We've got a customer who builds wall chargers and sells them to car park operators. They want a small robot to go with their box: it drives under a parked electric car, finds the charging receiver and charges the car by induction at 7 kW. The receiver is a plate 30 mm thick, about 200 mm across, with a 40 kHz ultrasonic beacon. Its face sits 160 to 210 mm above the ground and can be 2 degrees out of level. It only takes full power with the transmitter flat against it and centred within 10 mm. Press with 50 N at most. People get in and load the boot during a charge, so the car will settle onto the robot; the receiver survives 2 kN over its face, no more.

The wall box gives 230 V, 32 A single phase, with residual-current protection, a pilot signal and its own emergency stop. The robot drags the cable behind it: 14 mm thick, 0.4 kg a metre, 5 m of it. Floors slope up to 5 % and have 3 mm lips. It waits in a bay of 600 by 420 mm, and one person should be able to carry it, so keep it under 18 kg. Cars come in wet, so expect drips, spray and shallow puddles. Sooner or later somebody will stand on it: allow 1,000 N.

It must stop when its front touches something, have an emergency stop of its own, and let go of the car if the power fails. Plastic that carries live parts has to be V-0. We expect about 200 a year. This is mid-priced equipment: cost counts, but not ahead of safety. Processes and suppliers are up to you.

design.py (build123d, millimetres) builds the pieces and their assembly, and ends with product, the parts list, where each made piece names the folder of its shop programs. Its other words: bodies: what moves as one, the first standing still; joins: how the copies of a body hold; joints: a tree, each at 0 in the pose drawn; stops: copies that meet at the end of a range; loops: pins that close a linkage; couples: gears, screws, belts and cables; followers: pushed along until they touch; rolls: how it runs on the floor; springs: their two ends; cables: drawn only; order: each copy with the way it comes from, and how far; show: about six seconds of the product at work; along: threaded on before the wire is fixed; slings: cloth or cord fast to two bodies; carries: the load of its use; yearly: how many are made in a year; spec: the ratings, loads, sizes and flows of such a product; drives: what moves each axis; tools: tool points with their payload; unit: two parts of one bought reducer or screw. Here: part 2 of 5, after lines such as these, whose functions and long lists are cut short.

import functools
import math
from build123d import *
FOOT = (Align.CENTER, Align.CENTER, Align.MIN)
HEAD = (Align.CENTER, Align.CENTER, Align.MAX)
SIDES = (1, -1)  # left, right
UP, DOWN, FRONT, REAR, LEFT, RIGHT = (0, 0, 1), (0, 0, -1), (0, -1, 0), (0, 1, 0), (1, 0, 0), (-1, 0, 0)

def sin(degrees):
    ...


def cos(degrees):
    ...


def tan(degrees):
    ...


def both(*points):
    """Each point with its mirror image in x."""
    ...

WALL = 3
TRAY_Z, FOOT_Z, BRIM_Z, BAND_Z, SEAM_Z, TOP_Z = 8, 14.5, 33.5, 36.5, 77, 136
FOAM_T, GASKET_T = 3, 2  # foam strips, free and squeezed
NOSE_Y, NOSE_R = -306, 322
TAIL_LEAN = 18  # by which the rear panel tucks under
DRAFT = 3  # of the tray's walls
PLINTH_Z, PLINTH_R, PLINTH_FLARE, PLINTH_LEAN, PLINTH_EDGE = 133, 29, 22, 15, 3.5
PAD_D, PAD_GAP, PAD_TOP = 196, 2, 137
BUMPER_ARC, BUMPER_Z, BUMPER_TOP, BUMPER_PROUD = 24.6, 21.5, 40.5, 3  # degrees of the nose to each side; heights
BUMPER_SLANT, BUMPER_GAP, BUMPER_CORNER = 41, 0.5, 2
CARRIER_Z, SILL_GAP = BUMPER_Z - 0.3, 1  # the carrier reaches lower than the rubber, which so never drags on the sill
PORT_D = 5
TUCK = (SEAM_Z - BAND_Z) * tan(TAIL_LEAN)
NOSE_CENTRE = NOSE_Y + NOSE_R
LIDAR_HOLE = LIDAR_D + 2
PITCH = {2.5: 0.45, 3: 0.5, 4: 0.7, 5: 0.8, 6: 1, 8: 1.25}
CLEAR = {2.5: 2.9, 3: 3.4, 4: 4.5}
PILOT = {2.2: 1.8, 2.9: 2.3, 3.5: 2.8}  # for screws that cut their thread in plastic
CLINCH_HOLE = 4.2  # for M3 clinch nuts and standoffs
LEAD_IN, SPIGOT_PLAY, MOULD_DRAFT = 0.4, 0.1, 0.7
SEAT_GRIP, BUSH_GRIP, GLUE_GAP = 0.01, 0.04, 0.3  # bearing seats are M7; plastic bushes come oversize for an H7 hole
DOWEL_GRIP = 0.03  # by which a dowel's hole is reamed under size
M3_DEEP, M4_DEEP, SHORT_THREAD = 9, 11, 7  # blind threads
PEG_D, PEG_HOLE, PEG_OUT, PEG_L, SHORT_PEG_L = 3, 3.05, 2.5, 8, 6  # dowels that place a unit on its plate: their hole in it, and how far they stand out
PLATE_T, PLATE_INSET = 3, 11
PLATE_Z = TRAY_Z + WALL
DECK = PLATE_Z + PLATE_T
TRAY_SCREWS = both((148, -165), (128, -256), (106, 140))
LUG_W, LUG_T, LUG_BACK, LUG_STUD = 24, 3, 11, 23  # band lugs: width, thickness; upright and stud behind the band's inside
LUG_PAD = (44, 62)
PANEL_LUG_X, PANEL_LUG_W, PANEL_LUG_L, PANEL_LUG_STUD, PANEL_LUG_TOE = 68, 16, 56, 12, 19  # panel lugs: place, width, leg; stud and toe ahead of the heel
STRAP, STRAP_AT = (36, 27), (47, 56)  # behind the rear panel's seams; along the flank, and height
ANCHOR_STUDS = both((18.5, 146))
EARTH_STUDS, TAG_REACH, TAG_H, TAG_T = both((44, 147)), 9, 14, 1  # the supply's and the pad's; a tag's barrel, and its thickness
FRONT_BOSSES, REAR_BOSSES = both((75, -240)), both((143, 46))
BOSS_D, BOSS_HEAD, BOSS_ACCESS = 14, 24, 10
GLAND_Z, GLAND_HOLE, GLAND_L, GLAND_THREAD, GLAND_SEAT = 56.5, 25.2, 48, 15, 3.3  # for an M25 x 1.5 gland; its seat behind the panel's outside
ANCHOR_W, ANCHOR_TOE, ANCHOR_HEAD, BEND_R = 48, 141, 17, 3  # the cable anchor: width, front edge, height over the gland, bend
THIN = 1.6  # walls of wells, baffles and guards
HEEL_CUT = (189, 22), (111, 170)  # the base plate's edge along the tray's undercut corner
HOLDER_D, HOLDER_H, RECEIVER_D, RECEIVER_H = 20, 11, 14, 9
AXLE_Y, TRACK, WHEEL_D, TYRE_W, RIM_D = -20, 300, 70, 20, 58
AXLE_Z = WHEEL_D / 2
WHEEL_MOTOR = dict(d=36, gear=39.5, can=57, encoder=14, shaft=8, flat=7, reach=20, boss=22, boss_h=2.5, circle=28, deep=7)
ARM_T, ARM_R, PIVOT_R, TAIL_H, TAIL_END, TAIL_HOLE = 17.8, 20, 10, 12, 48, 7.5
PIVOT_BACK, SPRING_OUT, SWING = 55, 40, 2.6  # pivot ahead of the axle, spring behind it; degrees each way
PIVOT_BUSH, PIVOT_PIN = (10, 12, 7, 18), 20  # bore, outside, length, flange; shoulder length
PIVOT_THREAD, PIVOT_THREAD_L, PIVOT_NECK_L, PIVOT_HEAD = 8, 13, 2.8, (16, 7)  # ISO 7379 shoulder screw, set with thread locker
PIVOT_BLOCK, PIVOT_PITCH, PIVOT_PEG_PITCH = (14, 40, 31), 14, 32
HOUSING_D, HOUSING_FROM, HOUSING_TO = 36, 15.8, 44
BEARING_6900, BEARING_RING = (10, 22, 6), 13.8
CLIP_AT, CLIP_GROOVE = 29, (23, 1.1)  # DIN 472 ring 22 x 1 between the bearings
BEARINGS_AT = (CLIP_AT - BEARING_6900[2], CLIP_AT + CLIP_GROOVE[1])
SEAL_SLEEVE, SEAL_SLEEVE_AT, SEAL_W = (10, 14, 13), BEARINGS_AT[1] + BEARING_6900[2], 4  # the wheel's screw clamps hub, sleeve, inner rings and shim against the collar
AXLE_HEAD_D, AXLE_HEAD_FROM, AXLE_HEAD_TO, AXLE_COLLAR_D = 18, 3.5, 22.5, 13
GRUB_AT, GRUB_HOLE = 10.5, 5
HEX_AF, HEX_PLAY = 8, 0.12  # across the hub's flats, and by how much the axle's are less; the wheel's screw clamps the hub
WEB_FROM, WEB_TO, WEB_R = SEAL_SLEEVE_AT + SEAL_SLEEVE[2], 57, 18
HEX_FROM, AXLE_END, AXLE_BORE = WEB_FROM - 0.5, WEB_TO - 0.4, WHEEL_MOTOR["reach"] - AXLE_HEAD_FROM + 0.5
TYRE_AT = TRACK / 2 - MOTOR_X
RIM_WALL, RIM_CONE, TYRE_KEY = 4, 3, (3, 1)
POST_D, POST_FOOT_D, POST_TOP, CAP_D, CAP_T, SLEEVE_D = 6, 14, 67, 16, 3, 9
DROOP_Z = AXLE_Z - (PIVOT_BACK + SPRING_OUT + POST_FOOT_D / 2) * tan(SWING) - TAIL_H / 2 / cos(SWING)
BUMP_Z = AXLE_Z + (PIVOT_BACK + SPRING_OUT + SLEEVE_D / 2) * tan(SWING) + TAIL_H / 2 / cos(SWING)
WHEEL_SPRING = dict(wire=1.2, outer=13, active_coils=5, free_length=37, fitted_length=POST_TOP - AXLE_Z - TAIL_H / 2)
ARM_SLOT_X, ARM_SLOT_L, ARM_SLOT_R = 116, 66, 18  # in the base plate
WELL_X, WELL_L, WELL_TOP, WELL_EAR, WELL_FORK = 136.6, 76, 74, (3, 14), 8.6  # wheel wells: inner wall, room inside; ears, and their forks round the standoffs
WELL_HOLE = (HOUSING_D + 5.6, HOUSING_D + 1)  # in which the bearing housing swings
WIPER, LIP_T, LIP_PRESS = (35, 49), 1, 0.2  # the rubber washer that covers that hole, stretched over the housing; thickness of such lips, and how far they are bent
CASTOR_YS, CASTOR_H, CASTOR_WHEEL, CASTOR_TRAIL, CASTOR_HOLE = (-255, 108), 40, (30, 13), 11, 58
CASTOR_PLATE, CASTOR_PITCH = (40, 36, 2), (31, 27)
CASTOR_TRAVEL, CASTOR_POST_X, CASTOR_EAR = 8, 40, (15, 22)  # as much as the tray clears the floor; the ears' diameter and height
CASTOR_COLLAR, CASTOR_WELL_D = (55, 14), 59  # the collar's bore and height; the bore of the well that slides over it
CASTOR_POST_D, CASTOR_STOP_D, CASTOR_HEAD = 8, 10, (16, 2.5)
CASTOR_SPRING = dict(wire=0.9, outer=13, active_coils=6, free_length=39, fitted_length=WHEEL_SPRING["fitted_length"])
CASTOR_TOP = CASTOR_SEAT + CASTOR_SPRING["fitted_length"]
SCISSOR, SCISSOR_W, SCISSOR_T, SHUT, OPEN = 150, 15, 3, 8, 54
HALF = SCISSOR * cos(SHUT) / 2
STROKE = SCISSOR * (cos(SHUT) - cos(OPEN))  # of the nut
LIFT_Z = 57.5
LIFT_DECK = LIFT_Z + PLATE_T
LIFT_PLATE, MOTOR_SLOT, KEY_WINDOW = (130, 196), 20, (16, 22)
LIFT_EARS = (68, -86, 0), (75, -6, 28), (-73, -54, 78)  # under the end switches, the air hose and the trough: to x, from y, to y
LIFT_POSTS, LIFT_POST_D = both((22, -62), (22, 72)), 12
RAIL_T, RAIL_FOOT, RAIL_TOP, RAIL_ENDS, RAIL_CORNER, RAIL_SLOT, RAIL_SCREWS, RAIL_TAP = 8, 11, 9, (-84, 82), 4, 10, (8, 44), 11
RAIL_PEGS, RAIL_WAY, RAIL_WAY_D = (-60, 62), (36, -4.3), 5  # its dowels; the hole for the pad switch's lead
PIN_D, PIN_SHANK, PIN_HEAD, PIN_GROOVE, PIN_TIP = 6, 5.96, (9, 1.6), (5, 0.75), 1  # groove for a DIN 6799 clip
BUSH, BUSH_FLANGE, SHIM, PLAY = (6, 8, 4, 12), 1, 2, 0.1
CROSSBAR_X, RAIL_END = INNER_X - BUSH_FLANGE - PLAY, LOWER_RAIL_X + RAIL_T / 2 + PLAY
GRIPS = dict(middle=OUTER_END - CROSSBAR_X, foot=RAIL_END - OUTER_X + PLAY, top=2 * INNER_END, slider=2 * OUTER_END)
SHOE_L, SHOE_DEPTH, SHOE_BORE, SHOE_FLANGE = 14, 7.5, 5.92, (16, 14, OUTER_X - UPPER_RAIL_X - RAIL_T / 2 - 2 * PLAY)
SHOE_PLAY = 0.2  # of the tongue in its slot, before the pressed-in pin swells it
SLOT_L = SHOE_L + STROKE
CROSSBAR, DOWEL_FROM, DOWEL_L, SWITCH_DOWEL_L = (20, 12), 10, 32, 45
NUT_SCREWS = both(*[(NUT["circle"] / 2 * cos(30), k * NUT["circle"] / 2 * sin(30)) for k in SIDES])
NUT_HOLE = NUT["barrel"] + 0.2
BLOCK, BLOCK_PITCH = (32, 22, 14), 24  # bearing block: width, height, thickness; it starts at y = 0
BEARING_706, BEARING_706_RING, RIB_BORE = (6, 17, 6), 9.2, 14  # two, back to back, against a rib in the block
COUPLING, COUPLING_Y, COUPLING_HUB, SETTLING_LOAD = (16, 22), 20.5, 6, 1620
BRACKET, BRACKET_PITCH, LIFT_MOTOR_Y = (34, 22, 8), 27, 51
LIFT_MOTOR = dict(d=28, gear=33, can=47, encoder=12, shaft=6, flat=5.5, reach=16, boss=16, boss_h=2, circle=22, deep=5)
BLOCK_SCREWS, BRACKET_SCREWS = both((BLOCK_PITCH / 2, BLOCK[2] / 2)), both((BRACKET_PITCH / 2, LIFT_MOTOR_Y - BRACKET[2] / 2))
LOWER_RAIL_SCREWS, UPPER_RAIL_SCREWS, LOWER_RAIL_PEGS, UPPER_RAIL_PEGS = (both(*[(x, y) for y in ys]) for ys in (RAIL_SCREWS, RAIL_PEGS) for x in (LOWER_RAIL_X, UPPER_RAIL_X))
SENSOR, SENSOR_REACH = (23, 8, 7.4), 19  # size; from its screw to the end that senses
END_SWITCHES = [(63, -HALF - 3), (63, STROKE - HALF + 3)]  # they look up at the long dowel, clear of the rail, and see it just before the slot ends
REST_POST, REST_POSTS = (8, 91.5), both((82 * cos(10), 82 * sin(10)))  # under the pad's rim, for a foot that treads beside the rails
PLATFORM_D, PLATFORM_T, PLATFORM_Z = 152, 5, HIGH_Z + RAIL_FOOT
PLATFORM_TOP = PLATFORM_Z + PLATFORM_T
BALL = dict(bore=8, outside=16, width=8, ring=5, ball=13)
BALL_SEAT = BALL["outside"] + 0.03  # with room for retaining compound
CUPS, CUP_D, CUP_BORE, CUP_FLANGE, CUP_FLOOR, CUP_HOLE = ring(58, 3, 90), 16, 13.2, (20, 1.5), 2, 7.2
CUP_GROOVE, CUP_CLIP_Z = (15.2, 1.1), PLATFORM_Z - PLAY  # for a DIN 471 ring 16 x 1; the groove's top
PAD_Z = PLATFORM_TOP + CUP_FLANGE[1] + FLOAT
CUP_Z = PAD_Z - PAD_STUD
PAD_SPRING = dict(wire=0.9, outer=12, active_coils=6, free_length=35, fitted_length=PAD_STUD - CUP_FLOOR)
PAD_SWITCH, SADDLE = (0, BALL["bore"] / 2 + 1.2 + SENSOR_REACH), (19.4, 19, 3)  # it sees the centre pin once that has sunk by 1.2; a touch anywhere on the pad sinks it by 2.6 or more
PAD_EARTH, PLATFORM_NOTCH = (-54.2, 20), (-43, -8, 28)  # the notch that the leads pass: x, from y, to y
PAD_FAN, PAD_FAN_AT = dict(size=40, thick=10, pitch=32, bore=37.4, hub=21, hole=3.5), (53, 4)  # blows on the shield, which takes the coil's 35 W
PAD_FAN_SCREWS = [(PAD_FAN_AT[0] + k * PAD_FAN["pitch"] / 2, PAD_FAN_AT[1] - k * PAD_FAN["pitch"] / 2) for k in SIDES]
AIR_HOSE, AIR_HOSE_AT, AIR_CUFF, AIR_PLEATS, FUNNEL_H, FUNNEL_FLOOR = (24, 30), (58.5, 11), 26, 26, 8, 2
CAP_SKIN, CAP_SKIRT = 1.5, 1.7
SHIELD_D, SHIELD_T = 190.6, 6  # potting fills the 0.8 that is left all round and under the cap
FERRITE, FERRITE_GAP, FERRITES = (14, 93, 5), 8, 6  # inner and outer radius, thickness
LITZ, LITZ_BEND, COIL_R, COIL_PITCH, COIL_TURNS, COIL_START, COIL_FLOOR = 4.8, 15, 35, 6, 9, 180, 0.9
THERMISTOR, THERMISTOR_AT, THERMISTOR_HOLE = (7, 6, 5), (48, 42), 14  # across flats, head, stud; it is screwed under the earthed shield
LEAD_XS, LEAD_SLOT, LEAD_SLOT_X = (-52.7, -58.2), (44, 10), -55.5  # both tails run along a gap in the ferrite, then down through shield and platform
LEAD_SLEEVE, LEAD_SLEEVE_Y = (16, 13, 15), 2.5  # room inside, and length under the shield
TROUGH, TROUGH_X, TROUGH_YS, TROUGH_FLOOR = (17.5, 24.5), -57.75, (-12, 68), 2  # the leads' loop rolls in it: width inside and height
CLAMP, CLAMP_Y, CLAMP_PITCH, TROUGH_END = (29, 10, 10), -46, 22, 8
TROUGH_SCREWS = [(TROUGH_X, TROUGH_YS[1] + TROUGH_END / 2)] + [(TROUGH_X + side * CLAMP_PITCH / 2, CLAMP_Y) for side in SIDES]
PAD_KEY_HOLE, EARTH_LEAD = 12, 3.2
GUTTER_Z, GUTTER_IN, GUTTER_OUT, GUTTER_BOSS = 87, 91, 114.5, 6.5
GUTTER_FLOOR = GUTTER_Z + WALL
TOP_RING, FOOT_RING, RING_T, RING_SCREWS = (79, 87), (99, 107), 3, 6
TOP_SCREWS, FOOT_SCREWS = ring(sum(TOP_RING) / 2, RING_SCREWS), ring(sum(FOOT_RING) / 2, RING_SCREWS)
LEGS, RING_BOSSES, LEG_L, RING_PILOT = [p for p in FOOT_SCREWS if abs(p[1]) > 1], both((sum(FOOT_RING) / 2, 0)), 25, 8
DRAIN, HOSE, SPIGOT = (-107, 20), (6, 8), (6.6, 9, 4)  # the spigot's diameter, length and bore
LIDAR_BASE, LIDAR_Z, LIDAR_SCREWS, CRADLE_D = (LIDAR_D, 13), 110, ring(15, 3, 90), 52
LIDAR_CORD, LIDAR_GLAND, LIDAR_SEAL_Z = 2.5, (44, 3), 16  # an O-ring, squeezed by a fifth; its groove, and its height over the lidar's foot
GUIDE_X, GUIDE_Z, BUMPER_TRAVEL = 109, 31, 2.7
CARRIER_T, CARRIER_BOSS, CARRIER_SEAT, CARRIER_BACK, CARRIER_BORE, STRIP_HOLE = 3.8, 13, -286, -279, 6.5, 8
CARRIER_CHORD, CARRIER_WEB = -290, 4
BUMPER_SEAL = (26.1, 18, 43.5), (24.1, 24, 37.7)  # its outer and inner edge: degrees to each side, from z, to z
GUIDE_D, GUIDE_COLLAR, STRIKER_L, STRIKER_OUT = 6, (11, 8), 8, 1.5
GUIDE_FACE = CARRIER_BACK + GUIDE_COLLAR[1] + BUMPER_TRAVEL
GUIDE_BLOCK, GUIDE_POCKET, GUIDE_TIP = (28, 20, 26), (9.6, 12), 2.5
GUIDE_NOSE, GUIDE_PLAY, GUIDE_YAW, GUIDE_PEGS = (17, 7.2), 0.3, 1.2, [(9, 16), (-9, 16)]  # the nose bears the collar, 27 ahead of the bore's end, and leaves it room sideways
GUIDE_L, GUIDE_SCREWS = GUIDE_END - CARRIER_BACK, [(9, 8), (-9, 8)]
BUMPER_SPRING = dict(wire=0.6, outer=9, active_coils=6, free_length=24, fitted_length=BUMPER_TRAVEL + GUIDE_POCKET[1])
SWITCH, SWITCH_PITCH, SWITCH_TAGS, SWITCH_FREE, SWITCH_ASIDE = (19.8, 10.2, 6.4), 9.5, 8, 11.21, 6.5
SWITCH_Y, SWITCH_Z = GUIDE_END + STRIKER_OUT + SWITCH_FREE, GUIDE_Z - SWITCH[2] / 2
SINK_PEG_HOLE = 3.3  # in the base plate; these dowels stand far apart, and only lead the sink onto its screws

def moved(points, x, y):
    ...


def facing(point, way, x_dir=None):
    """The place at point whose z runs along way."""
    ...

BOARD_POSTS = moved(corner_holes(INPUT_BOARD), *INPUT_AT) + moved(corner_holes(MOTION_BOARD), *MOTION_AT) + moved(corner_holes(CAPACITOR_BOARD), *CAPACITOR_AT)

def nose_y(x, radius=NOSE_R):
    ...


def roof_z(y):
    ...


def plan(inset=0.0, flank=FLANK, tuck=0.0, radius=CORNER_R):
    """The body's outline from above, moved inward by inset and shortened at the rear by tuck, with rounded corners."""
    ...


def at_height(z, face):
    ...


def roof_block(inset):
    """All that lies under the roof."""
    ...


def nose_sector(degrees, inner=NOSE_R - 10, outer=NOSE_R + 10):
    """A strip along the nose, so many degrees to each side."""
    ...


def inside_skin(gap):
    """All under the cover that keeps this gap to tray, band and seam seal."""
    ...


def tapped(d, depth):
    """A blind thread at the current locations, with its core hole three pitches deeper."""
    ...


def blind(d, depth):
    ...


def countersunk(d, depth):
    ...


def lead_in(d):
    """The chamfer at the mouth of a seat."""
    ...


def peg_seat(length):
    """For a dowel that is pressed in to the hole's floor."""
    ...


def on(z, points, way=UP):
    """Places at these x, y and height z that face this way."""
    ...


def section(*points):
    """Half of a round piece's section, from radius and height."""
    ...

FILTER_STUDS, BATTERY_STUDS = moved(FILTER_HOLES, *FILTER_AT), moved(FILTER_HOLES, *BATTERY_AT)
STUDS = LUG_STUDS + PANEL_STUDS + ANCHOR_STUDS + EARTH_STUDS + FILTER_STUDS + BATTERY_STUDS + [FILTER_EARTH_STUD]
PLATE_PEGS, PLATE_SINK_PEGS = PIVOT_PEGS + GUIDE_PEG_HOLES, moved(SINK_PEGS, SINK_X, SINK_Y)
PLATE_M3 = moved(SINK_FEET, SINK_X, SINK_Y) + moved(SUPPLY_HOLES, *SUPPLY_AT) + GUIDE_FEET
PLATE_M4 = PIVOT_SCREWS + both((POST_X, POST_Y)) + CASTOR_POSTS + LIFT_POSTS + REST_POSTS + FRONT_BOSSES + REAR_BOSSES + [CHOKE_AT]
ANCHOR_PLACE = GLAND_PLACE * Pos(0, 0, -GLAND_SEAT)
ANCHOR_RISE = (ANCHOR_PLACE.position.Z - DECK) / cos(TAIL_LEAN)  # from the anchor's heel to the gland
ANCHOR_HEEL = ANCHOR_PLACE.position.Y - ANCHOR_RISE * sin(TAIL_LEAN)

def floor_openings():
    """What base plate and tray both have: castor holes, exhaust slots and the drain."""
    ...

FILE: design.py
def strap_outline():
    with BuildSketch() as outline:
        RectangleRounded(*STRAP, 2)
    return outline.sketch


def make_seam_strap():
    """Bonded behind a seam of band and rear panel, which it closes"""
    with BuildPart() as strap:
        extrude(strap_outline(), amount=WALL)
    return strap.part


def leaning_angle(heel, toe_y, length, width):
    """Bent sheet whose foot runs forward from its heel at y, z, and whose leg leans with the rear panel."""
    heel, rise, inward = Vector(heel), Vector(sin(TAIL_LEAN), cos(TAIL_LEAN)) * length, Vector(-cos(TAIL_LEAN), sin(TAIL_LEAN)) * PLATE_T
    crook = heel + (-PLATE_T * tan((90 - TAIL_LEAN) / 2), PLATE_T)
    with BuildPart() as angle:
        with BuildSketch(Plane.YZ) as side:
            Polygon((toe_y, heel.Y), heel, heel + rise, heel + rise + inward, crook, (toe_y, crook.Y), align=None)
            for corner, radius in ((crook, BEND_R), (heel, BEND_R + PLATE_T)):
                fillet(side.vertices().sort_by_distance(corner)[0], radius)
        extrude(amount=width / 2, both=True)
    return angle.part


def make_cable_anchor():
    """Under the gland's nut; it leads a pull on the cable into the base plate"""
    with BuildPart() as anchor:
        add(leaning_angle((ANCHOR_HEEL, DECK), ANCHOR_TOE, ANCHOR_RISE + ANCHOR_HEAD, ANCHOR_W))
        with Locations(ANCHOR_PLACE):
            blind(GLAND_HOLE, PLATE_T)
        with Locations(on(DECK + PLATE_T, ANCHOR_STUDS)):
            blind(CLEAR[4], PLATE_T)
    return anchor.part


def make_panel_lug():
    """Bonded to the rear panel's inside, beside a button"""
    with BuildPart() as lug:
        add(leaning_angle((0, 0), -PANEL_LUG_TOE, PANEL_LUG_L, PANEL_LUG_W))
        with Locations((0, -PANEL_LUG_STUD, PLATE_T)):
            blind(CLEAR[4], PLATE_T)
    return lug.part


def lug_section():
    """Inward and upward from the band's inside at the height of the deck."""
    (low, high), back, toe = (z - DECK for z in LUG_PAD), LUG_BACK + LUG_T, LUG_STUD + 7
    return [(LUG_BACK, 0), (toe, 0), (toe, LUG_T), (back + 1, LUG_T), (back, LUG_T + 1), (back, low + LUG_T), (LUG_T + 1, low + LUG_T), (LUG_T, low + LUG_T + 1), (LUG_T, high),
            (0, high), (0, low), (LUG_BACK, low)]


def make_band_lug():
    """A slice of an extrusion, bonded to the band's inside"""
    with BuildPart() as lug:
        with BuildSketch(Plane.YZ):
            Polygon(*lug_section(), align=None)
        extrude(amount=LUG_W / 2, both=True)
        with Locations((0, LUG_STUD, LUG_T)):
            blind(CLEAR[4], LUG_T)
    return lug.part


def cover_boss(x, y):
    """From the base plate up to the roof, where its head is bonded"""
    top = roof_z(y) - WALL - DECK
    with BuildPart() as boss:
        revolve(section((0, 0), (BOSS_D / 2, 0), (BOSS_D / 2, top - 16), (BOSS_HEAD / 2, top - 7), (BOSS_HEAD / 2, top + 5), (0, top + 5)), Axis.Z)
        add(roof_block(WALL).moved(Location((-x, -y, -DECK))), mode=Mode.INTERSECT)
        with Locations(facing((0, 0, 0), DOWN)):
            blind(5, 11)  # for an M4 insert
    return boss.part


def make_front_boss():
    return cover_boss(*FRONT_BOSSES[0])


def make_rear_boss():
    return cover_boss(*REAR_BOSSES[0])


def make_receiver_holder():
    """Bonded under a sound hole"""
    with BuildPart() as holder:
        floor, bore = RECEIVER_H - HOLDER_H, (RECEIVER_D + GLUE_GAP) / 2
        revolve(section((PORT_D / 2 + 1, 0), (HOLDER_D / 2, 0), (HOLDER_D / 2, -HOLDER_H), (bore + LEAD_IN, -HOLDER_H), (bore, LEAD_IN - HOLDER_H),
                        (bore, floor), (PORT_D / 2 + 1, floor)), Axis.Z)
    return holder.part


# ================================================================ Bumper
def bumper_bar(inner, outer, arc, low=BUMPER_Z, high=BUMPER_TOP):
    """A bar along the nose between two radii, with ends that slant in toward the floor."""
    with BuildPart() as bar:
        extrude(at_height(low, nose_sector(arc, inner, outer)), amount=high - low, dir=UP)
        for side in SIDES:
            knee = (side * inner * sin(arc), NOSE_CENTRE - inner * cos(arc), BAND_Z)
            slant = math.degrees(math.atan(tan(BUMPER_SLANT) / cos(arc)))
            split(bisect_by=Plane(knee, z_dir=(side * cos(arc - 1) * cos(slant), sin(arc - 1) * cos(slant), -sin(slant))), keep=Keep.BOTTOM)
    return bar.part


def make_bumper_strip():
    with BuildPart() as strip:
        add(bumper_bar(NOSE_R, NOSE_R + BUMPER_PROUD, BUMPER_ARC))
        fillet([e for e in strip.edges() if abs(e.length - BUMPER_PROUD) < 0.1 and abs(e.center().Z - BAND_Z) > 1], BUMPER_CORNER)
        for side in SIDES:
            with Locations(facing((side * GUIDE_X, nose_y(GUIDE_X), GUIDE_Z), (side * GUIDE_X, nose_y(GUIDE_X) - NOSE_CENTRE, 0))):
                Cylinder(STRIP_HOLE / 2, 10, mode=Mode.SUBTRACT)
    return strip.part


def make_bumper_seal():
    """A lip round the carrier's back. The bumper's springs lay it against band and tray from inside"""
    (arc, low, high), opening = BUMPER_SEAL
    r = NOSE_R - WALL + LIP_PRESS
    face = [(r - (BAND_Z - low) * tan(DRAFT), low), (r, BAND_Z), (r, high)]
    with BuildPart() as seal:
        revolve(Pos(0, NOSE_CENTRE) * section(*face, *reversed(moved(face, -LIP_T, 0))), Axis((0, NOSE_CENTRE, 0), UP))
        add(bumper_bar(NOSE_R - 2 * WALL, NOSE_R, arc, low - 1, high + 1), mode=Mode.INTERSECT)
        add(bumper_bar(NOSE_R - 2 * WALL, NOSE_R, *opening), mode=Mode.SUBTRACT)
    return seal.part


def make_bumper_carrier():
    """Behind the strip"""
    with BuildPart() as carrier:
        add(bumper_bar(NOSE_R - CARRIER_T, NOSE_R, BUMPER_ARC - 0.1, CARRIER_Z, BUMPER_TOP - 0.3))
        add(make_bumper_seal(), mode=Mode.SUBTRACT)  # the lip's rebate
        with BuildSketch(Plane.XY.offset(GUIDE_Z)):  # a web, so that a push in the middle reaches the switches
            with Locations((0, NOSE_CENTRE)):
                Circle(NOSE_R - 1)
            with Locations((0, CARRIER_CHORD)):
                Rectangle(2 * NOSE_R, 30, align=(Align.CENTER, Align.MAX), mode=Mode.INTERSECT)
            add(nose_sector(19, NOSE_R - 2 * CARRIER_T, NOSE_R - 1))
        extrude(amount=CARRIER_WEB / 2, both=True)
        for side in SIDES:
            with BuildSketch(Plane.XZ.offset(-CARRIER_BACK)):
                with Locations((side * GUIDE_X, GUIDE_Z)):
                    Circle(CARRIER_BOSS / 2)
            extrude(amount=CARRIER_BACK - CARRIER_SEAT - 1.6)
            with Locations(facing((side * GUIDE_X, CARRIER_SEAT, GUIDE_Z), FRONT)):
                blind(CLEAR[3], CARRIER_BACK - CARRIER_SEAT)
                Cylinder(CARRIER_BORE / 2, 5, align=FOOT, mode=Mode.SUBTRACT)
    return carrier.part


def make_bumper_guide():
    """Along z from the face that carries the bumper. A key reaches through it to the striker in its tail"""
    (collar_d, collar), r, groove = GUIDE_COLLAR, GUIDE_D / 2, GUIDE_L - GUIDE_TIP
    with BuildPart() as guide:
        revolve(section((0, 0), (collar_d / 2, 0), (collar_d / 2, collar), (r, collar), (r, groove), (PIN_GROOVE[0] / 2, groove), (PIN_GROOVE[0] / 2, groove + PIN_GROOVE[1]),
                        (r, groove + PIN_GROOVE[1]), (r, GUIDE_L - LEAD_IN), (r - LEAD_IN, GUIDE_L), (0, GUIDE_L)), Axis.Z)
        with Locations(facing((0, 0, 0), DOWN)):
            tapped(3, SHORT_THREAD)
        with Locations((0, 0, GUIDE_L)):
            tapped(3, M3_DEEP)
            blind(3 - PITCH[3], GUIDE_L)
    return guide.part


def make_bumper_bracket():
    """Guides a pin and carries its switch"""
    width, depth, height = GUIDE_BLOCK
    with BuildPart() as bracket:
        with Locations((0, depth / 2)):
            Box(width, depth, height, align=FOOT)
        with Locations((0, depth)):
            Box(width, SWITCH_Y - GUIDE_FACE - depth + 4, 4, align=(Align.CENTER, Align.MIN, Align.MIN))
        with Locations((SWITCH_ASIDE, SWITCH_Y - GUIDE_FACE)):
            Box(SWITCH_PITCH + 8, 8, SWITCH_Z - DECK, align=FOOT)
        Box(*GUIDE_NOSE, height, align=(Align.CENTER, Align.MAX, Align.MIN))
        with BuildSketch(Plane.XZ), Locations((0, GUIDE_Z - DECK)):
            SlotCenterToCenter(GUIDE_YAW, GUIDE_COLLAR[0] + GUIDE_PLAY)
        extrude(amount=GUIDE_NOSE[1], mode=Mode.SUBTRACT)
        with Locations(facing((0, 0, GUIDE_Z - DECK), FRONT)):
            blind(*GUIDE_POCKET)
            blind(GUIDE_D + GUIDE_PLAY, depth)
        with Locations(GUIDE_PEGS):
            Cone(PEG_D / 2 - LEAD_IN, PEG_D / 2 - 0.1, PEG_OUT, align=HEAD)
        with Locations(on(0, GUIDE_SCREWS, DOWN)):
            blind(4, 8)  # for M3 inserts
        with Locations(on(SWITCH_Z - DECK, moved(both((SWITCH_PITCH / 2, 0)), SWITCH_ASIDE, SWITCH_Y - GUIDE_FACE))):
            blind(PILOT[2.2], 9)
    return bracket.part


# ================================================================ Chassis and drives
def base_outline():
    """The base plate without the holes for its fastenings and dowels."""
    with BuildSketch() as plate:
        add(plan(PLATE_INSET, tuck=TUCK, radius=8))
        for side in SIDES:
            Polygon(*[(side * x, y) for x, y in HEEL_CUT], (side * 200, HEEL_CUT[1][1]), (side * 200, HEEL_CUT[0][1]), align=None, mode=Mode.SUBTRACT)
            with Locations((side * (ARM_SLOT_X + 50), AXLE_Y)):
                RectangleRounded(100, ARM_SLOT_L, ARM_SLOT_R, mode=Mode.SUBTRACT)
        add(floor_openings(), mode=Mode.SUBTRACT)
    return plate.sketch


def make_base_plate():
    with BuildPart() as plate:
        extrude(base_outline(), amount=PLATE_T, dir=UP)
        for d, points in ((3, PLATE_M3), (4, PLATE_M4)):
            with Locations(on(0, points, DOWN)):
                countersunk(d, PLATE_T)
        for d, points in ((4, STUDS), (CLINCH_HOLE, TRAY_SCREWS + BOARD_POSTS), (PEG_HOLE, PLATE_PEGS), (SINK_PEG_HOLE, PLATE_SINK_PEGS)):
            with Locations(on(PLATE_T, points)):
                blind(d, PLATE_T)
    return plate.part


def make_castor_collar():
    """Bonded into the base plate; with the well it shuts the castor out of the body."""
    (bore, high), r = CASTOR_COLLAR, (CASTOR_HOLE - GLUE_GAP) / 2
    with BuildPart() as collar:
        revolve(section((bore / 2, -PLATE_T), (r - LEAD_IN, -PLATE_T), (r, LEAD_IN - PLATE_T), (r, 0), (r + THIN, 0), (r + THIN, 1), (r, 1), (r, high - LEAD_IN), (r - LEAD_IN, high), (bore / 2, high)), Axis.Z)
    return collar.part


def make_castor_well():
    """A closed pot that carries a castor and slides on two posts; z = 0 under its ears."""
    roof, (ear_d, ear) = CASTOR_H - DECK, CASTOR_EAR
    with BuildPart() as well:
        with BuildSketch():
            SlotCenterToCenter(2 * CASTOR_POST_X, ear_d)
        extrude(amount=ear)
        Cylinder(CASTOR_WELL_D / 2 + THIN, roof + WALL, align=FOOT)
        Cylinder(CASTOR_WELL_D / 2, roof, align=FOOT, mode=Mode.SUBTRACT)
        Cylinder(CASTOR_WELL_D / 2 + THIN + 0.4, THIN, align=FOOT, mode=Mode.SUBTRACT)  # clears the collar's flange
        with Locations(facing((0, 0, roof), DOWN, LEFT)), GridLocations(*CASTOR_PITCH, 2, 2):
            Cylinder(4, 8, align=HEAD)
            blind(4, 7)  # for M3 inserts
        with Locations(on(ear, both((CASTOR_POST_X, 0)))):
            blind(CASTOR_POST_D + GUIDE_PLAY, ear)
            lead_in(CASTOR_POST_D + GUIDE_PLAY)
    return well.part


def castor_post_profile():
    """Radius and height, from the foot up. Its step stops the well, its head seats the spring."""
    r, stop, top, (head_d, head) = CASTOR_POST_D / 2, CASTOR_EAR[1] + CASTOR_TRAVEL, CASTOR_TOP - DECK, CASTOR_HEAD
    return [(r - LEAD_IN, 0), (r, LEAD_IN), (r, stop), (CASTOR_STOP_D / 2, stop), (CASTOR_STOP_D / 2, top), (head_d / 2, top), (head_d / 2, top + head)]


def make_castor_post():
    profile = castor_post_profile()
    with BuildPart() as post:
        revolve(section((0, 0), *profile, (0, profile[-1][1])), Axis.Z)
        with Locations(facing((0, 0, 0), DOWN)):
            tapped(4, SHORT_THREAD)
    return post.part


def wheel_arch(wall, start, foot=DECK):
    """The room of the left wheel, grown by wall, from x = start outward."""
    with BuildPart() as arch:
        with BuildSketch(Plane.YZ.offset(start)) as outline:
            with Locations((AXLE_Y, foot)):
                Rectangle(WELL_L + 2 * wall, WELL_TOP - foot + wall, align=(Align.CENTER, Align.MIN))
            fillet(outline.vertices().group_by(Axis.Y)[-1], WHEEL_D / 2 + 1 + wall)
        extrude(amount=60)
    return arch.part


def wheel_well(side):
    """Shuts a wheel out of the body. It slides on over the bearing housing, its forks find the standoffs, and it is bonded to the base plate with sealant."""
    (ear_t, ear_w), (outer_stud, _, rear_stud) = WELL_EAR, FILTER_STUDS
    with BuildPart() as well:
        add(wheel_arch(WALL, WELL_X))
        add(wheel_arch(0, WELL_X + THIN), mode=Mode.SUBTRACT)
        add(inside_skin(GASKET_T), mode=Mode.INTERSECT)
        with Locations((WELL_X, AXLE_Y, PLATE_Z)):  # reaches down to the tray
            Box(THIN, ARM_SLOT_L - 2 * GLUE_GAP, PLATE_T, align=(Align.MIN, Align.CENTER, Align.MIN))
        with BuildSketch(Plane.YZ.offset(WELL_X)), Locations((AXLE_Y, AXLE_Z)):
            SlotOverall(*WELL_HOLE, rotation=90)
        extrude(amount=THIN, mode=Mode.SUBTRACT)
        with BuildSketch(Plane.XY.offset(DECK)):
            for (x, y), way in ((outer_stud, -1), (rear_stud, 1)):
                root, toe, end = AXLE_Y + way * WELL_L / 2, y + way * ear_w / 2, x + ear_w / 2
                Polygon((WELL_X, root), (end, root), (end, toe), (WELL_X, toe), align=None)
                with Locations((x - 20, y)):
                    SlotCenterToCenter(40, WELL_FORK, mode=Mode.SUBTRACT)
        extrude(amount=ear_t, dir=UP)
        if side < 0:
            mirror(about=Plane.YZ, mode=Mode.REPLACE)
    return well.part


def make_left_wheel_well():
    return wheel_well(1)


def make_right_wheel_well():
    return wheel_well(-1)


def well_seal(side):
    """A foam strip on a well's rim, drawn as the skin squeezes it; its ends are tucked in beside the base plate."""
    with BuildPart() as seal:
        add(wheel_arch(WALL, TRACK / 2, TRAY_Z))
        add(wheel_arch(0, TRACK / 2, TRAY_Z), mode=Mode.SUBTRACT)
        add(inside_skin(0), mode=Mode.INTERSECT)
        add(inside_skin(GASKET_T).split(Plane.XY.offset(DECK)), mode=Mode.SUBTRACT)
        extrude(plan(PLATE_INSET), amount=DECK, dir=UP, mode=Mode.SUBTRACT)
        if side < 0:
            mirror(about=Plane.YZ, mode=Mode.REPLACE)
    return seal.part


def arm_outline():
    """The swing arm from the side: the axle at the origin, the pivot toward -x, the spring's tail toward +x."""
    slope = math.degrees(math.asin((ARM_R - PIVOT_R) / PIVOT_BACK))
    front, middle = (-PIVOT_BACK - PIVOT_R * sin(slope), PIVOT_R * cos(slope)), (-ARM_R * sin(slope), ARM_R * cos(slope))
    neck = (math.sqrt(ARM_R**2 - (TAIL_H / 2) ** 2), TAIL_H / 2)
    with BuildSketch() as outline:
        with BuildLine():
            RadiusArc((-PIVOT_BACK - PIVOT_R, 0), front, PIVOT_R)
            Line(front, middle)
            RadiusArc(middle, neck, ARM_R)
            Polyline(neck, (TAIL_END, TAIL_H / 2), (TAIL_END, 0))
            mirror(about=Plane.XZ)
        make_face()
        fillet([v for v in outline.vertices() if abs(v.X - neck[0]) < 0.01], 9)
    return outline.sketch


def make_swing_arm():
    with BuildPart() as arm:
        extrude(arm_outline(), amount=ARM_T, dir=UP)
        with Locations((0, 0, ARM_T)):
            blind(WHEEL_MOTOR["boss"] + SPIGOT_PLAY, ARM_T)
            blind(HOUSING_D + SPIGOT_PLAY, ARM_T - HOUSING_FROM)
            lead_in(HOUSING_D + SPIGOT_PLAY)
            with PolarLocations(WHEEL_MOTOR["circle"] / 2, 4, 45):
                blind(CLEAR[3], ARM_T)
            with Locations((-PIVOT_BACK, 0)):
                blind(PIVOT_BUSH[1], ARM_T)
        with Locations(on(ARM_T, [(-PIVOT_BACK, 0)]) + on(0, [(-PIVOT_BACK, 0)], DOWN)):
            lead_in(PIVOT_BUSH[1])
        with Locations(facing((0, 0, 0), DOWN)):
            lead_in(WHEEL_MOTOR["boss"] + SPIGOT_PLAY)
        with Locations(facing((SPRING_OUT, TAIL_H / 2, ARM_T / 2), REAR)):
            blind(TAIL_HOLE, TAIL_H)
        with Locations(facing((0, ARM_R, GRUB_AT), REAR)):  # lets the key through to the axle's set screw
            blind(GRUB_HOLE, ARM_R)
    return arm.part


def make_pivot_block():
    thick, width, height = PIVOT_BLOCK
    with BuildPart() as block:
        Box(thick, width, height, align=FOOT)
        with Locations(facing((thick / 2, 0, AXLE_Z - DECK), LEFT)):
            blind(PIVOT_THREAD, thick)  # tapped through
        with Locations(on(0, [(0, k * PIVOT_PITCH / 2) for k in SIDES], DOWN)):
            tapped(4, M4_DEEP)
        with Locations(on(0, [(0, k * PIVOT_PEG_PITCH / 2) for k in SIDES], DOWN)):
            peg_seat(PEG_L)
    return block.part


def make_bearing_housing():
    r, bore, (groove_d, groove_w) = HOUSING_D / 2, (BEARING_6900[1] - SEAT_GRIP) / 2, CLIP_GROOVE
    with BuildPart() as housing:
        revolve(section((bore + LEAD_IN, HOUSING_FROM), (r - LEAD_IN, HOUSING_FROM), (r, HOUSING_FROM + LEAD_IN), (r, HOUSING_TO), (bore + LEAD_IN, HOUSING_TO), (bore, HOUSING_TO - LEAD_IN),
                        (bore, CLIP_AT + groove_w), (groove_d / 2, CLIP_AT + groove_w), (groove_d / 2, CLIP_AT), (bore, CLIP_AT), (bore, HOUSING_FROM + LEAD_IN)), Axis.Z)
        with Locations((0, 0, HOUSING_TO)), PolarLocations(WHEEL_MOTOR["circle"] / 2, 4, 45):
            blind(CLEAR[3], HOUSING_TO)
    return housing.part


def axle_hexagon():
    with BuildSketch() as drive:
        RegularPolygon((HEX_AF - HEX_PLAY) / 2, 6, major_radius=False)
    return drive.face()

def make_axle():
    r, head = BEARING_6900[0] / 2, AXLE_HEAD_D / 2
    with BuildPart() as axle:
        revolve(section((0, AXLE_HEAD_FROM), (head, AXLE_HEAD_FROM), (head, AXLE_HEAD_TO), (AXLE_COLLAR_D / 2, AXLE_HEAD_TO), (AXLE_COLLAR_D / 2, BEARINGS_AT[0]), (r, BEARINGS_AT[0]),
                        (r, HEX_FROM - 1), (r - LEAD_IN, HEX_FROM), (0, HEX_FROM)), Axis.Z)
        extrude(at_height(HEX_FROM, axle_hexagon()), amount=AXLE_END - HEX_FROM)
        with Locations(facing((0, 0, AXLE_HEAD_FROM), DOWN)):
            blind(WHEEL_MOTOR["shaft"], AXLE_BORE)
            lead_in(WHEEL_MOTOR["shaft"])
        with Locations(facing((0, head, GRUB_AT), REAR)):
            blind(4, head)  # M4
        with Locations((0, 0, AXLE_END)):
            tapped(4, M4_DEEP)
    return axle.part


def rim_seat():
    """Where tyre and hub meet, from the inner edge outward, with the key that keeps the tyre on."""
    r, (width, depth) = RIM_D / 2, TYRE_KEY
    return [(r, -TYRE_W / 2), (r, -width / 2), (r - depth, -width / 2), (r - depth, width / 2), (r, width / 2), (r, TYRE_W / 2)]


def make_wheel_hub():
    """A bell over the bearing housing."""
    r, start, end = RIM_D / 2, TYRE_AT - TYRE_W / 2, TYRE_AT + TYRE_W / 2
    with BuildPart() as hub:
        revolve(section((r - RIM_WALL, start), *moved(rim_seat()[:-1], 0, TYRE_AT), (r, end + RIM_CONE), (WEB_R, WEB_TO), (0, WEB_TO), (0, WEB_FROM), (WEB_R, WEB_FROM), (r - RIM_WALL, end)), Axis.Z)
        with BuildSketch(Plane.XY.offset(WEB_FROM)):
            RegularPolygon(HEX_AF / 2, 6, major_radius=False)
        extrude(amount=WEB_TO - WEB_FROM, mode=Mode.SUBTRACT)
        with Locations(facing((0, 0, WEB_FROM), DOWN)):  # lead-in
            Cone(HEX_AF / 2, SEAL_SLEEVE[0] / 2, (SEAL_SLEEVE[0] - HEX_AF) / 2, align=HEAD, mode=Mode.SUBTRACT)
    return hub.part


def make_tyre():
    """Crowned, so that it turns on the spot and leaves its mould."""
    with BuildPart() as tyre:
        with BuildSketch(Plane.XZ):
            with BuildLine():
                shoulder = WHEEL_D / 2 - 1.5
                ThreePointArc((shoulder, -TYRE_W / 2), (WHEEL_D / 2, 0), (shoulder, TYRE_W / 2))
                Polyline((shoulder, TYRE_W / 2), *reversed(rim_seat()), (shoulder, -TYRE_W / 2))
            make_face()
        revolve(axis=Axis.Z)
    return tyre.part


def make_spring_post():
    """Its shoulder stops the swing arm when the wheel hangs."""
    shoulder, top, r = DROOP_Z - DECK, POST_TOP - DECK, POST_D / 2
    with BuildPart() as post:
        revolve(section((0, 0), (POST_FOOT_D / 2, 0), (POST_FOOT_D / 2, shoulder), (r, shoulder), (r, top - LEAD_IN), (r - LEAD_IN, top), (0, top)), Axis.Z)
        with Locations(facing((0, 0, 0), DOWN)):
            tapped(4, SHORT_THREAD)
        with Locations((0, 0, top)):
            tapped(3, M3_DEEP)
    return post.part


def make_spring_cap():
    """Its sleeve stops the swing arm when the wheel rises."""
    foot, bore = BUMP_Z - POST_TOP, (POST_D + SPIGOT_PLAY) / 2
    with BuildPart() as cap:
        revolve(section((bore, foot), (SLEEVE_D / 2, foot), (SLEEVE_D / 2, 0), (CAP_D / 2, 0), (CAP_D / 2, CAP_T), (CLEAR[3] / 2, CAP_T), (CLEAR[3] / 2, 0), (bore, 0)), Axis.Z)
    return cap.part


def coil_spring(wire, outer, fitted_length, **_):
    with BuildPart() as spring:
        Cylinder(outer / 2, fitted_length, align=FOOT)
        Hole(outer / 2 - wire)
    return spring.part


def make_wheel_spring():
    return coil_spring(**WHEEL_SPRING)


def make_castor_spring():
    return coil_spring(**CASTOR_SPRING)


def make_pad_spring():
    return coil_spring(**PAD_SPRING)


def make_bumper_spring():
    return coil_spring(**BUMPER_SPRING)


# ================================================================ Lift
def make_lift_post():
    with BuildPart() as post:
        Cylinder(LIFT_POST_D / 2, LIFT_Z - DECK, align=FOOT)
        with Locations(facing((0, 0, 0), DOWN), facing((0, 0, LIFT_Z - DECK), UP)):
            tapped(4, M4_DEEP)
    return post.part


def make_rest_post():
    d, length = REST_POST
    with BuildPart() as post:
        Cylinder(d / 2, length, align=FOOT)
        with Locations(facing((0, 0, 0), DOWN)):
            tapped(4, SHORT_THREAD)
    return post.part


def lift_outline():
    """The lift plate without its screw holes."""
    with BuildSketch() as plate:
        RectangleRounded(*LIFT_PLATE, 8)
        for x, start, end in LIFT_EARS:
            with Locations((x / 2, (start + end) / 2)):
                RectangleRounded(abs(x), end - start, 2)
        with Locations((0, LIFT_PLATE[1] / 2)):
            RectangleRounded(MOTOR_SLOT, 2 * (LIFT_PLATE[1] / 2 - LIFT_MOTOR_Y + 0.5), 1.5, mode=Mode.SUBTRACT)
        with Locations((0, COUPLING_Y + COUPLING[1] / 2)):  # a key reaches both clamp screws of the coupling
            RectangleRounded(*KEY_WINDOW, 3, mode=Mode.SUBTRACT)
        with Locations(CUPS[1:]):  # let the pad's screws through
            Circle(PAD_KEY_HOLE / 2, mode=Mode.SUBTRACT)
        with Locations(AIR_HOSE_AT):
            Circle(AIR_CUFF / 2 + GLUE_GAP, mode=Mode.SUBTRACT)
    return plate.sketch


def make_lift_plate():
    with BuildPart() as plate:
        extrude(lift_outline(), amount=PLATE_T, dir=UP)
        with Locations(on(0, LOWER_RAIL_SCREWS + BLOCK_SCREWS + BRACKET_SCREWS, DOWN)):
            countersunk(3, PLATE_T)
        with Locations(on(PLATE_T, LIFT_POSTS)):
            countersunk(4, PLATE_T)
        for d, points in ((3, LEGS + END_SWITCHES), (CLEAR[3], TROUGH_SCREWS), (PEG_HOLE, LOWER_RAIL_PEGS)):  # the first M3
            with Locations(on(PLATE_T, points)):
                blind(d, PLATE_T)
    return plate.part


def rail_outline():
    """With round corners, for the bellows passes them."""
    with BuildSketch() as outline:
        with Locations((RAIL_ENDS[0], -RAIL_FOOT)):
            RectangleRounded(RAIL_ENDS[1] - RAIL_ENDS[0], RAIL_FOOT + RAIL_TOP, RAIL_CORNER, align=Align.MIN)
    return outline.sketch


def rail_slot():
    with BuildSketch() as slot:
        with Locations((STROKE / 2 - HALF, 0)):
            SlotOverall(SLOT_L, RAIL_SLOT)
    return slot.sketch


def make_rail():
    """Along x, with the pins' line at y = 0 and its foot toward -y. The slot's ends stop the lift."""
    with BuildPart() as rail:
        extrude(rail_outline(), amount=RAIL_T / 2, both=True)
        extrude(rail_slot(), amount=RAIL_T, both=True, mode=Mode.SUBTRACT)
        with Locations((HALF, 0)):
            Hole(PIN_D / 2)
        with Locations(on(RAIL_T / 2, [(HALF, 0)]) + on(-RAIL_T / 2, [(HALF, 0)], DOWN)):
            lead_in(PIN_D)
        with Locations(RAIL_WAY):
            Hole(RAIL_WAY_D / 2)
        with Locations([facing((x, -RAIL_FOOT, 0), FRONT) for x in RAIL_SCREWS]):
            tapped(3, RAIL_TAP)
        with Locations([facing((x, -RAIL_FOOT, 0), FRONT) for x in RAIL_PEGS]):
            peg_seat(SHORT_PEG_L)
    return rail.part


def shoe_outlines():
    """The slide block's flange, and its tongue that runs in a rail."""
    with BuildSketch() as flange:
        RectangleRounded(*SHOE_FLANGE[:2], 3)
    with BuildSketch() as tongue:
        SlotOverall(SHOE_L, RAIL_SLOT - SHOE_PLAY)
    return flange.sketch, tongue.sketch


def make_slide_block():
    flange, tongue = shoe_outlines()
    with BuildPart() as block:
        extrude(flange, amount=-SHOE_FLANGE[2])
        extrude(tongue, amount=SHOE_DEPTH)
        Hole(SHOE_BORE / 2)
        with Locations(facing((0, 0, SHOE_DEPTH), UP), facing((0, 0, -SHOE_FLANGE[2]), DOWN)):
            lead_in(SHOE_BORE)
    return block.part


def scissor_outline():
    with BuildSketch() as outline:
        SlotCenterToCenter(SCISSOR, SCISSOR_W)
    return outline.sketch


def make_scissor_arm():
    with BuildPart() as arm:
        extrude(scissor_outline(), amount=SCISSOR_T)
        with GridLocations(SCISSOR / 2, 0, 3, 1):
            Hole(BUSH[1] / 2)
            with Locations((0, 0, SCISSOR_T)):
                lead_in(BUSH[1])
    return arm.part


def headed_pin(grip):
    """Headed, with a groove for its clip; z = 0 under the head, the shank toward -z."""
    (head_d, head), (groove_d, groove), r = PIN_HEAD, PIN_GROOVE, PIN_SHANK / 2
    end = -grip - groove - PIN_TIP
    with BuildPart() as pin:
        revolve(section((0, head), (head_d / 2, head), (head_d / 2, 0), (r, 0), (r, -grip), (groove_d / 2, -grip), (groove_d / 2, -grip - groove), (r, -grip - groove),
                        (r, end + LEAD_IN), (r - LEAD_IN, end), (0, end)), Axis.Z)
    return pin.part


def cross_pin(grip):
    """Runs through both scissors, with a clip at each end; z = 0 in its middle."""
    (groove_d, groove), r, neck = PIN_GROOVE, PIN_D / 2, grip / 2
    end = neck + groove + PIN_TIP
    half = [(r, neck), (groove_d / 2, neck), (groove_d / 2, neck + groove), (r, neck + groove), (r, end - LEAD_IN), (r - LEAD_IN, end), (0, end)]
    with BuildPart() as pin:
        revolve(section(*half, *[(x, -z) for x, z in reversed(half)]), Axis.Z)
    return pin.part


def make_middle_pin():
    return headed_pin(GRIPS["middle"])


def make_foot_pin():
    return headed_pin(GRIPS["foot"])


def make_top_pin():
    return cross_pin(GRIPS["top"])


def make_slider_pin():
    return cross_pin(GRIPS["slider"])


def make_crossbar():
    """Along x; the lead screw runs along z."""
    height, thick = CROSSBAR
    with BuildPart() as bar:
        Box(2 * CROSSBAR_X, height, thick)
        Hole(NUT_HOLE / 2)
        with Locations(NUT_SCREWS):
            Hole(1.5)  # M3
        with Locations([facing((side * CROSSBAR_X, 0, 0), (side, 0, 0)) for side in SIDES]):
            blind(PIN_D - DOWEL_GRIP, CROSSBAR_X - DOWEL_FROM)
            lead_in(PIN_D - DOWEL_GRIP)
    return bar.part


def make_bearing_block():
    """The lead screw runs along z; the foot lies toward -y."""
    width, height, thick = BLOCK
    with BuildPart() as block:
        with Locations((0, -RAIL_FOOT)):
            Box(width, height, thick, align=(Align.CENTER, Align.MIN, Align.MIN))
        Hole(RIB_BORE / 2)
        with Locations(facing((0, 0, thick), UP), facing((0, 0, 0), DOWN)):
            blind(BEARING_706[1] - SEAT_GRIP, BEARING_706[2])
            lead_in(BEARING_706[1] - SEAT_GRIP)
        with Locations([facing((side * BLOCK_PITCH / 2, -RAIL_FOOT, thick / 2), FRONT) for side in SIDES]):
            tapped(3, M3_DEEP)
    return block.part


def make_motor_bracket():
    width, height, thick = BRACKET
    with BuildPart() as bracket:
        with Locations((0, -RAIL_FOOT)):
            Box(width, height, thick, align=(Align.CENTER, Align.MIN, Align.MIN))
        Hole((LIFT_MOTOR["boss"] + SPIGOT_PLAY) / 2)
        with PolarLocations(LIFT_MOTOR["circle"] / 2, 4, 45):
            Hole(CLEAR[3] / 2)
        with Locations([facing((side * BRACKET_PITCH / 2, -RAIL_FOOT, thick / 2), FRONT) for side in SIDES]):
            tapped(3, M3_DEEP)
    return bracket.part


def platform_outline():
    """The platform with the holes that need no fit."""
    with BuildSketch() as plate:
        Circle(PLATFORM_D / 2)
        with Locations(CUPS):
            Circle(CUP_D / 2 + 0.1, mode=Mode.SUBTRACT)
        for at, d in ((PAD_FAN_AT, PAD_FAN["bore"]), (THERMISTOR_AT, THERMISTOR_HOLE)):
            with Locations(at):
                Circle(d / 2, mode=Mode.SUBTRACT)
        x, start, end = PLATFORM_NOTCH
        with Locations((x, start)):
            RectangleRounded(PLATFORM_D / 2, end - start, 4, align=(Align.MAX, Align.MIN), mode=Mode.SUBTRACT)
    return plate.sketch


def make_platform():
    with BuildPart() as plate:
        extrude(platform_outline(), amount=PLATFORM_T)
        Hole(BALL_SEAT / 2)
        with Locations((0, 0, PLATFORM_T)):
            lead_in(BALL_SEAT)
        for d, points in ((3, [PAD_SWITCH] + PAD_FAN_SCREWS), (PEG_HOLE, UPPER_RAIL_PEGS)):  # the first M3
            with Locations(points):
                Hole(d / 2)
        with Locations(on(PLATFORM_T, UPPER_RAIL_SCREWS)):
            countersunk(3, PLATFORM_T)
    return plate.part


def make_switch_saddle():
    """Lies between the upper rails and holds the pad switch straight; z = 0 on the platform, x along the switch from its screw."""
    width, length, thick = SADDLE
    with BuildPart() as saddle:
        with Locations((SENSOR[0] - SENSOR_REACH, 0)):
            Box(length, width, 2 * thick, align=(Align.MAX, Align.CENTER, Align.MIN))
        with Locations((0, 0, thick)):
            Box(2 * length, SENSOR[1] + GUIDE_PLAY, thick, align=FOOT, mode=Mode.SUBTRACT)
        Hole(CLEAR[3] / 2)
    return saddle.part


def make_fan_funnel():
    """Under the pad's fan, whose screws hold it; the air hose is bonded into its floor at z = 0."""
    with BuildPart() as funnel:
        with BuildSketch():
            with Locations(PAD_FAN_AT):
                RectangleRounded(PAD_FAN["size"], PAD_FAN["size"], 4)
            with Locations(AIR_HOSE_AT):
                Circle(AIR_HOSE[1] / 2)
        extrude(amount=FUNNEL_H)
        for at, d, deep in ((PAD_FAN_AT, PAD_FAN["bore"], FUNNEL_H - FUNNEL_FLOOR), (AIR_HOSE_AT, AIR_CUFF + SPIGOT_PLAY, FUNNEL_H)):
            with Locations((*at, FUNNEL_H)):
                blind(d, deep)
        with Locations(PAD_FAN_SCREWS):
            Hole(CLEAR[3] / 2)
    return funnel.part


def make_lead_trough():
    """Keeps the loop of the coil's leads in one plane, away from the scissor; z = 0 on the lift plate."""
    (width, high), (start, end) = TROUGH, TROUGH_YS
    with BuildPart() as trough:
        with BuildSketch():
            with Locations((TROUGH_X, CLAMP_Y)):
                Rectangle(*CLAMP[:2])
                Rectangle(width + 2 * THIN, end + TROUGH_END - CLAMP_Y, align=(Align.CENTER, Align.MIN))
            with Locations(CUPS[1]):
                Circle(PAD_KEY_HOLE / 2, mode=Mode.SUBTRACT)
        extrude(amount=TROUGH_FLOOR)
        with BuildSketch(Plane.XY.offset(TROUGH_FLOOR)), Locations((TROUGH_X, start)):
            Rectangle(width + 2 * THIN, end + TROUGH_END - start, align=(Align.CENTER, Align.MIN))
            Rectangle(width, end - start, align=(Align.CENTER, Align.MIN), mode=Mode.SUBTRACT)
        extrude(amount=high - TROUGH_FLOOR)
        for d, points in ((PILOT[2.9], TROUGH_SCREWS[:1]), (CLEAR[3], TROUGH_SCREWS[1:])):
            with Locations(on(0, points, DOWN)):
                blind(d, 12)
    return trough.part


def make_lead_clamp():
    """Presses both leads and the earth lead onto the trough's floor, on which z = 0 lies."""
    with BuildPart() as clamp:
        Box(*CLAMP, align=FOOT)
        with BuildSketch(Plane.XZ):
            for x, d in ((LEAD_XS[0], LITZ), (LEAD_XS[1], LITZ), (PAD_EARTH[0] - TAG_REACH, EARTH_LEAD)):
                with Locations((x - TROUGH_X, 0)):
                    SlotOverall(2 * (d - 0.2), d, rotation=90)
        extrude(amount=CLAMP[1], both=True, mode=Mode.SUBTRACT)
        with Locations(both((CLAMP_PITCH / 2, 0))):
            Hole(PILOT[2.9] / 2)
    return clamp.part


def make_spring_cup():
    """z = 0 under its flange; a circlip keeps it in the platform. Its floor holds the pad down, its flange stops the pad's travel."""
    (flange_d, flange), (groove_d, groove), r = CUP_FLANGE, CUP_GROOVE, CUP_D / 2
    foot, clip = CUP_Z - PLATFORM_TOP, CUP_CLIP_Z - PLATFORM_TOP
    with BuildPart() as cup:
        revolve(section((CUP_HOLE / 2, foot), (r - LEAD_IN, foot), (r, foot + LEAD_IN), (r, clip - groove), (groove_d / 2, clip - groove), (groove_d / 2, clip), (r, clip), (r, 0),
                        (flange_d / 2, 0), (flange_d / 2, flange), (CUP_BORE / 2, flange), (CUP_BORE / 2, foot + CUP_FLOOR), (CUP_HOLE / 2, foot + CUP_FLOOR)), Axis.Z)
    return cup.part


def make_gutter():
    """Carries the bellows' foot, and drains what runs in round the pad."""
    taper = (TOP_Z - GUTTER_Z) * tan(MOULD_DRAFT)
    with BuildPart() as gutter:
        revolve(section((GUTTER_IN, GUTTER_Z), (GUTTER_OUT, GUTTER_Z), (GUTTER_OUT - taper, TOP_Z), (GUTTER_OUT - WALL + taper, TOP_Z), (GUTTER_OUT - WALL, GUTTER_FLOOR),
                        (GUTTER_IN + 0.1, GUTTER_FLOOR)), Axis.Z)
        fillet([e for e in gutter.edges().filter_by(GeomType.CIRCLE) if abs(e.radius - GUTTER_OUT + WALL) < 0.01], WALL / 2)
        add(roof_block(WALL + GASKET_T), mode=Mode.INTERSECT)
        for points, d, long in ((LEGS, GUTTER_BOSS, GUTTER_Z - LIFT_DECK - LEG_L), (RING_BOSSES, GUTTER_BOSS, RING_PILOT - 1), ([DRAIN], *SPIGOT[:2])):
            with Locations(on(GUTTER_Z, points, DOWN)):
                Cone(d / 2, d / 2 - long * tan(MOULD_DRAFT), long, align=FOOT)
        for points, d, deep in ((LEGS, CLEAR[3], 12), (RING_BOSSES, PILOT[2.9], RING_PILOT), ([DRAIN], SPIGOT[2], 12)):  # the standoffs close the first, the second are blind
            with Locations(on(GUTTER_FLOOR, points)):
                blind(d, deep)
    return gutter.part


def make_lidar_cradle():
    """Bonded under the plinth; z = 0 under the lidar's base. Its O-ring bears on the lidar's fixed window."""
    r, top, bore, (gland_d, gland) = CRADLE_D / 2, PLINTH_Z - WALL - LIDAR_Z, LIDAR_BASE[0] / 2 + 0.3, LIDAR_GLAND
    low, high = LIDAR_SEAL_Z - gland / 2, LIDAR_SEAL_Z + gland / 2
    with BuildPart() as cradle:
        revolve(section((0, -WALL), (r - 2, -WALL), (r - 2, top - 6), (r, top - 3), (r, top), (LIDAR_HOLE / 2, top), (LIDAR_HOLE / 2, high + 1.8), (bore, high + 1),
                        (bore, high), (gland_d / 2, high), (gland_d / 2, low), (bore, low), (bore, 0), (0, 0)), Axis.Z)
        with Locations((0, -r, 1.5)):  # window for the plug
            Box(13, 16, 9, align=FOOT, mode=Mode.SUBTRACT)
        with Locations(on(0, LIDAR_SCREWS)):
            blind(CLEAR[2.5], WALL)
    return cradle.part


def ring_outline(radii, screws):
    with BuildSketch() as outline:
        Circle(radii[1])
        Circle(radii[0], mode=Mode.SUBTRACT)
        with Locations(screws):
            Circle(CLEAR[3] / 2, mode=Mode.SUBTRACT)
    return outline.sketch


def make_top_ring():
    with BuildPart() as clamp:
        extrude(ring_outline(TOP_RING, TOP_SCREWS), amount=RING_T)
    return clamp.part


def make_foot_ring():
    with BuildPart() as clamp:
        extrude(ring_outline(FOOT_RING, FOOT_SCREWS), amount=RING_T)
    return clamp.part


# ================================================================ Pad
def make_pad_cap():
    """z = 0 is the pad's underside. Its skirt has draft"""
    top = PAD_TOP - PAD_Z
    r, taper = PAD_D / 2, top * tan(MOULD_DRAFT)
    with BuildPart() as cap:
        revolve(section((r - CAP_SKIRT, 0), (r, 0), (r - taper, top), (0, top), (0, top - CAP_SKIN), (r - CAP_SKIRT - taper, top - CAP_SKIN)), Axis.Z)
        fillet(cap.edges().filter_by(GeomType.CIRCLE).group_by(Axis.Z)[-2], 0.6)
        fillet(cap.edges().filter_by(GeomType.CIRCLE).group_by(Axis.Z)[-1], CAP_SKIN)
    return cap.part


def shield_outline():
    with BuildSketch() as outline:
        Circle(SHIELD_D / 2)
        with Locations((LEAD_SLOT_X, 0)):
            SlotOverall(*LEAD_SLOT, mode=Mode.SUBTRACT)
    return outline.sketch


def make_shield():
    """Keeps the field off the lift and spreads the coil's heat"""
    with BuildPart() as shield:
        extrude(shield_outline(), amount=SHIELD_T)
        for d, points in ((BALL["bore"] - DOWEL_GRIP, [(0, 0)]), (4, CUPS + [PAD_EARTH, THERMISTOR_AT]), (3, TOP_SCREWS)):  # the last two M4 and M3
            with Locations(points):
                Hole(d / 2)
    return shield.part


def make_lead_sleeve():
    """Lines the leads' way through shield and platform, and holds the potting that grips them."""
    (length, width), (room_x, room_y, drop) = LEAD_SLOT, LEAD_SLEEVE
    with BuildPart() as liner:
        for start, wall, mode in ((0, GLUE_GAP / 2, Mode.ADD), (1, THIN, Mode.SUBTRACT)):
            with BuildSketch(Plane.XY.offset(start)):
                SlotOverall(length - 2 * wall, width - 2 * wall)
            extrude(amount=SHIELD_T - start, mode=mode)
        for top, wall, mode in ((0, THIN, Mode.ADD), (1, 0, Mode.SUBTRACT)):
            with BuildSketch(Plane.XY.offset(-drop)), Locations((0, LEAD_SLEEVE_Y)):
                RectangleRounded(room_x + 2 * wall, room_y + 2 * wall, 2 + wall)
            extrude(amount=drop + top, mode=mode)
    return liner.part


@functools.cache
def winding():
    """The middle line of the litz wire over the former's underside, from the inner tail to the outer; both leave along +x.
    The turns are half circles about two centres. Each tail dives into the ferrite's gap and out of it again, with no bend under LITZ_BEND."""
    bend, centre, top, gap = LITZ_BEND, COIL_PITCH / 4, COIL_FLOOR + LITZ / 2, -FERRITE[2] / 2
    dive = 2 * bend * sin(math.degrees(math.acos(1 - (top - gap) / 2 / bend)))
    first, last = COIL_R - COIL_PITCH / 2, COIL_R + (COIL_TURNS - 0.5) * COIL_PITCH
    curl = Vector(-math.sqrt((first - bend) ** 2 - bend**2), -bend)  # the middle of the inner tail's curl, from the first turn's
    leave = -math.degrees(math.asin(bend / math.hypot(last - bend, dive)) + math.atan2(dive, last - bend))  # where the outer tail leaves the last turn
    end, ahead = Vector(centre + last * cos(leave), last * sin(leave)), Vector(-sin(leave), cos(leave))
    inner, outer, start = -LEAD_XS[0], (end + ahead * dive).X - bend * cos(leave), centre + curl.X
    turns = [((-1) ** k * (COIL_R + k * COIL_PITCH / 2 - centre), 0, top) for k in range(2 * COIL_TURNS)]
    with BuildLine() as path:
        TangentArc((inner, 0, gap - bend), (inner - bend, 0, gap), tangent=UP)
        edges = [path.edge(), Line((inner - bend, 0, gap), (start + dive, 0, gap))]
        for point in [(start + dive / 2, 0, (top + gap) / 2), (start, 0, top), curl * (first / (first - bend)) + (centre, 0, top), *turns, end + (0, 0, top),
                      end + ahead * (dive / 2) + (0, 0, (top + gap) / 2), end + ahead * dive + (0, 0, gap), (outer, 0, gap), (outer - bend, 0, gap - bend)]:
            edges.append(TangentArc(edges[-1] @ 1, point, tangent=edges[-1] % 1))
    return edges


def make_coil():
    """Litz wire in its triple insulation, wound into the former"""
    with BuildPart() as coil:
        with BuildSketch(Plane(winding()[0] @ 0, z_dir=UP)):
            Circle(LITZ / 2)
        sweep(path=Wire(winding()))
    return coil.part


def former_lines():
    """The middle lines of the groove, and of the two windows in which the tails dive."""
    flat, edges = lambda point: (point.X, point.Y), winding()
    return ([Edge.make_three_point_arc(*[flat(edge @ at) for at in (0, 0.5, 1)]) for edge in edges[4:-4]],
            [Edge.make_line(flat(edges[k] @ 0), flat(edges[k + 1] @ 1)) for k in (2, -4)])
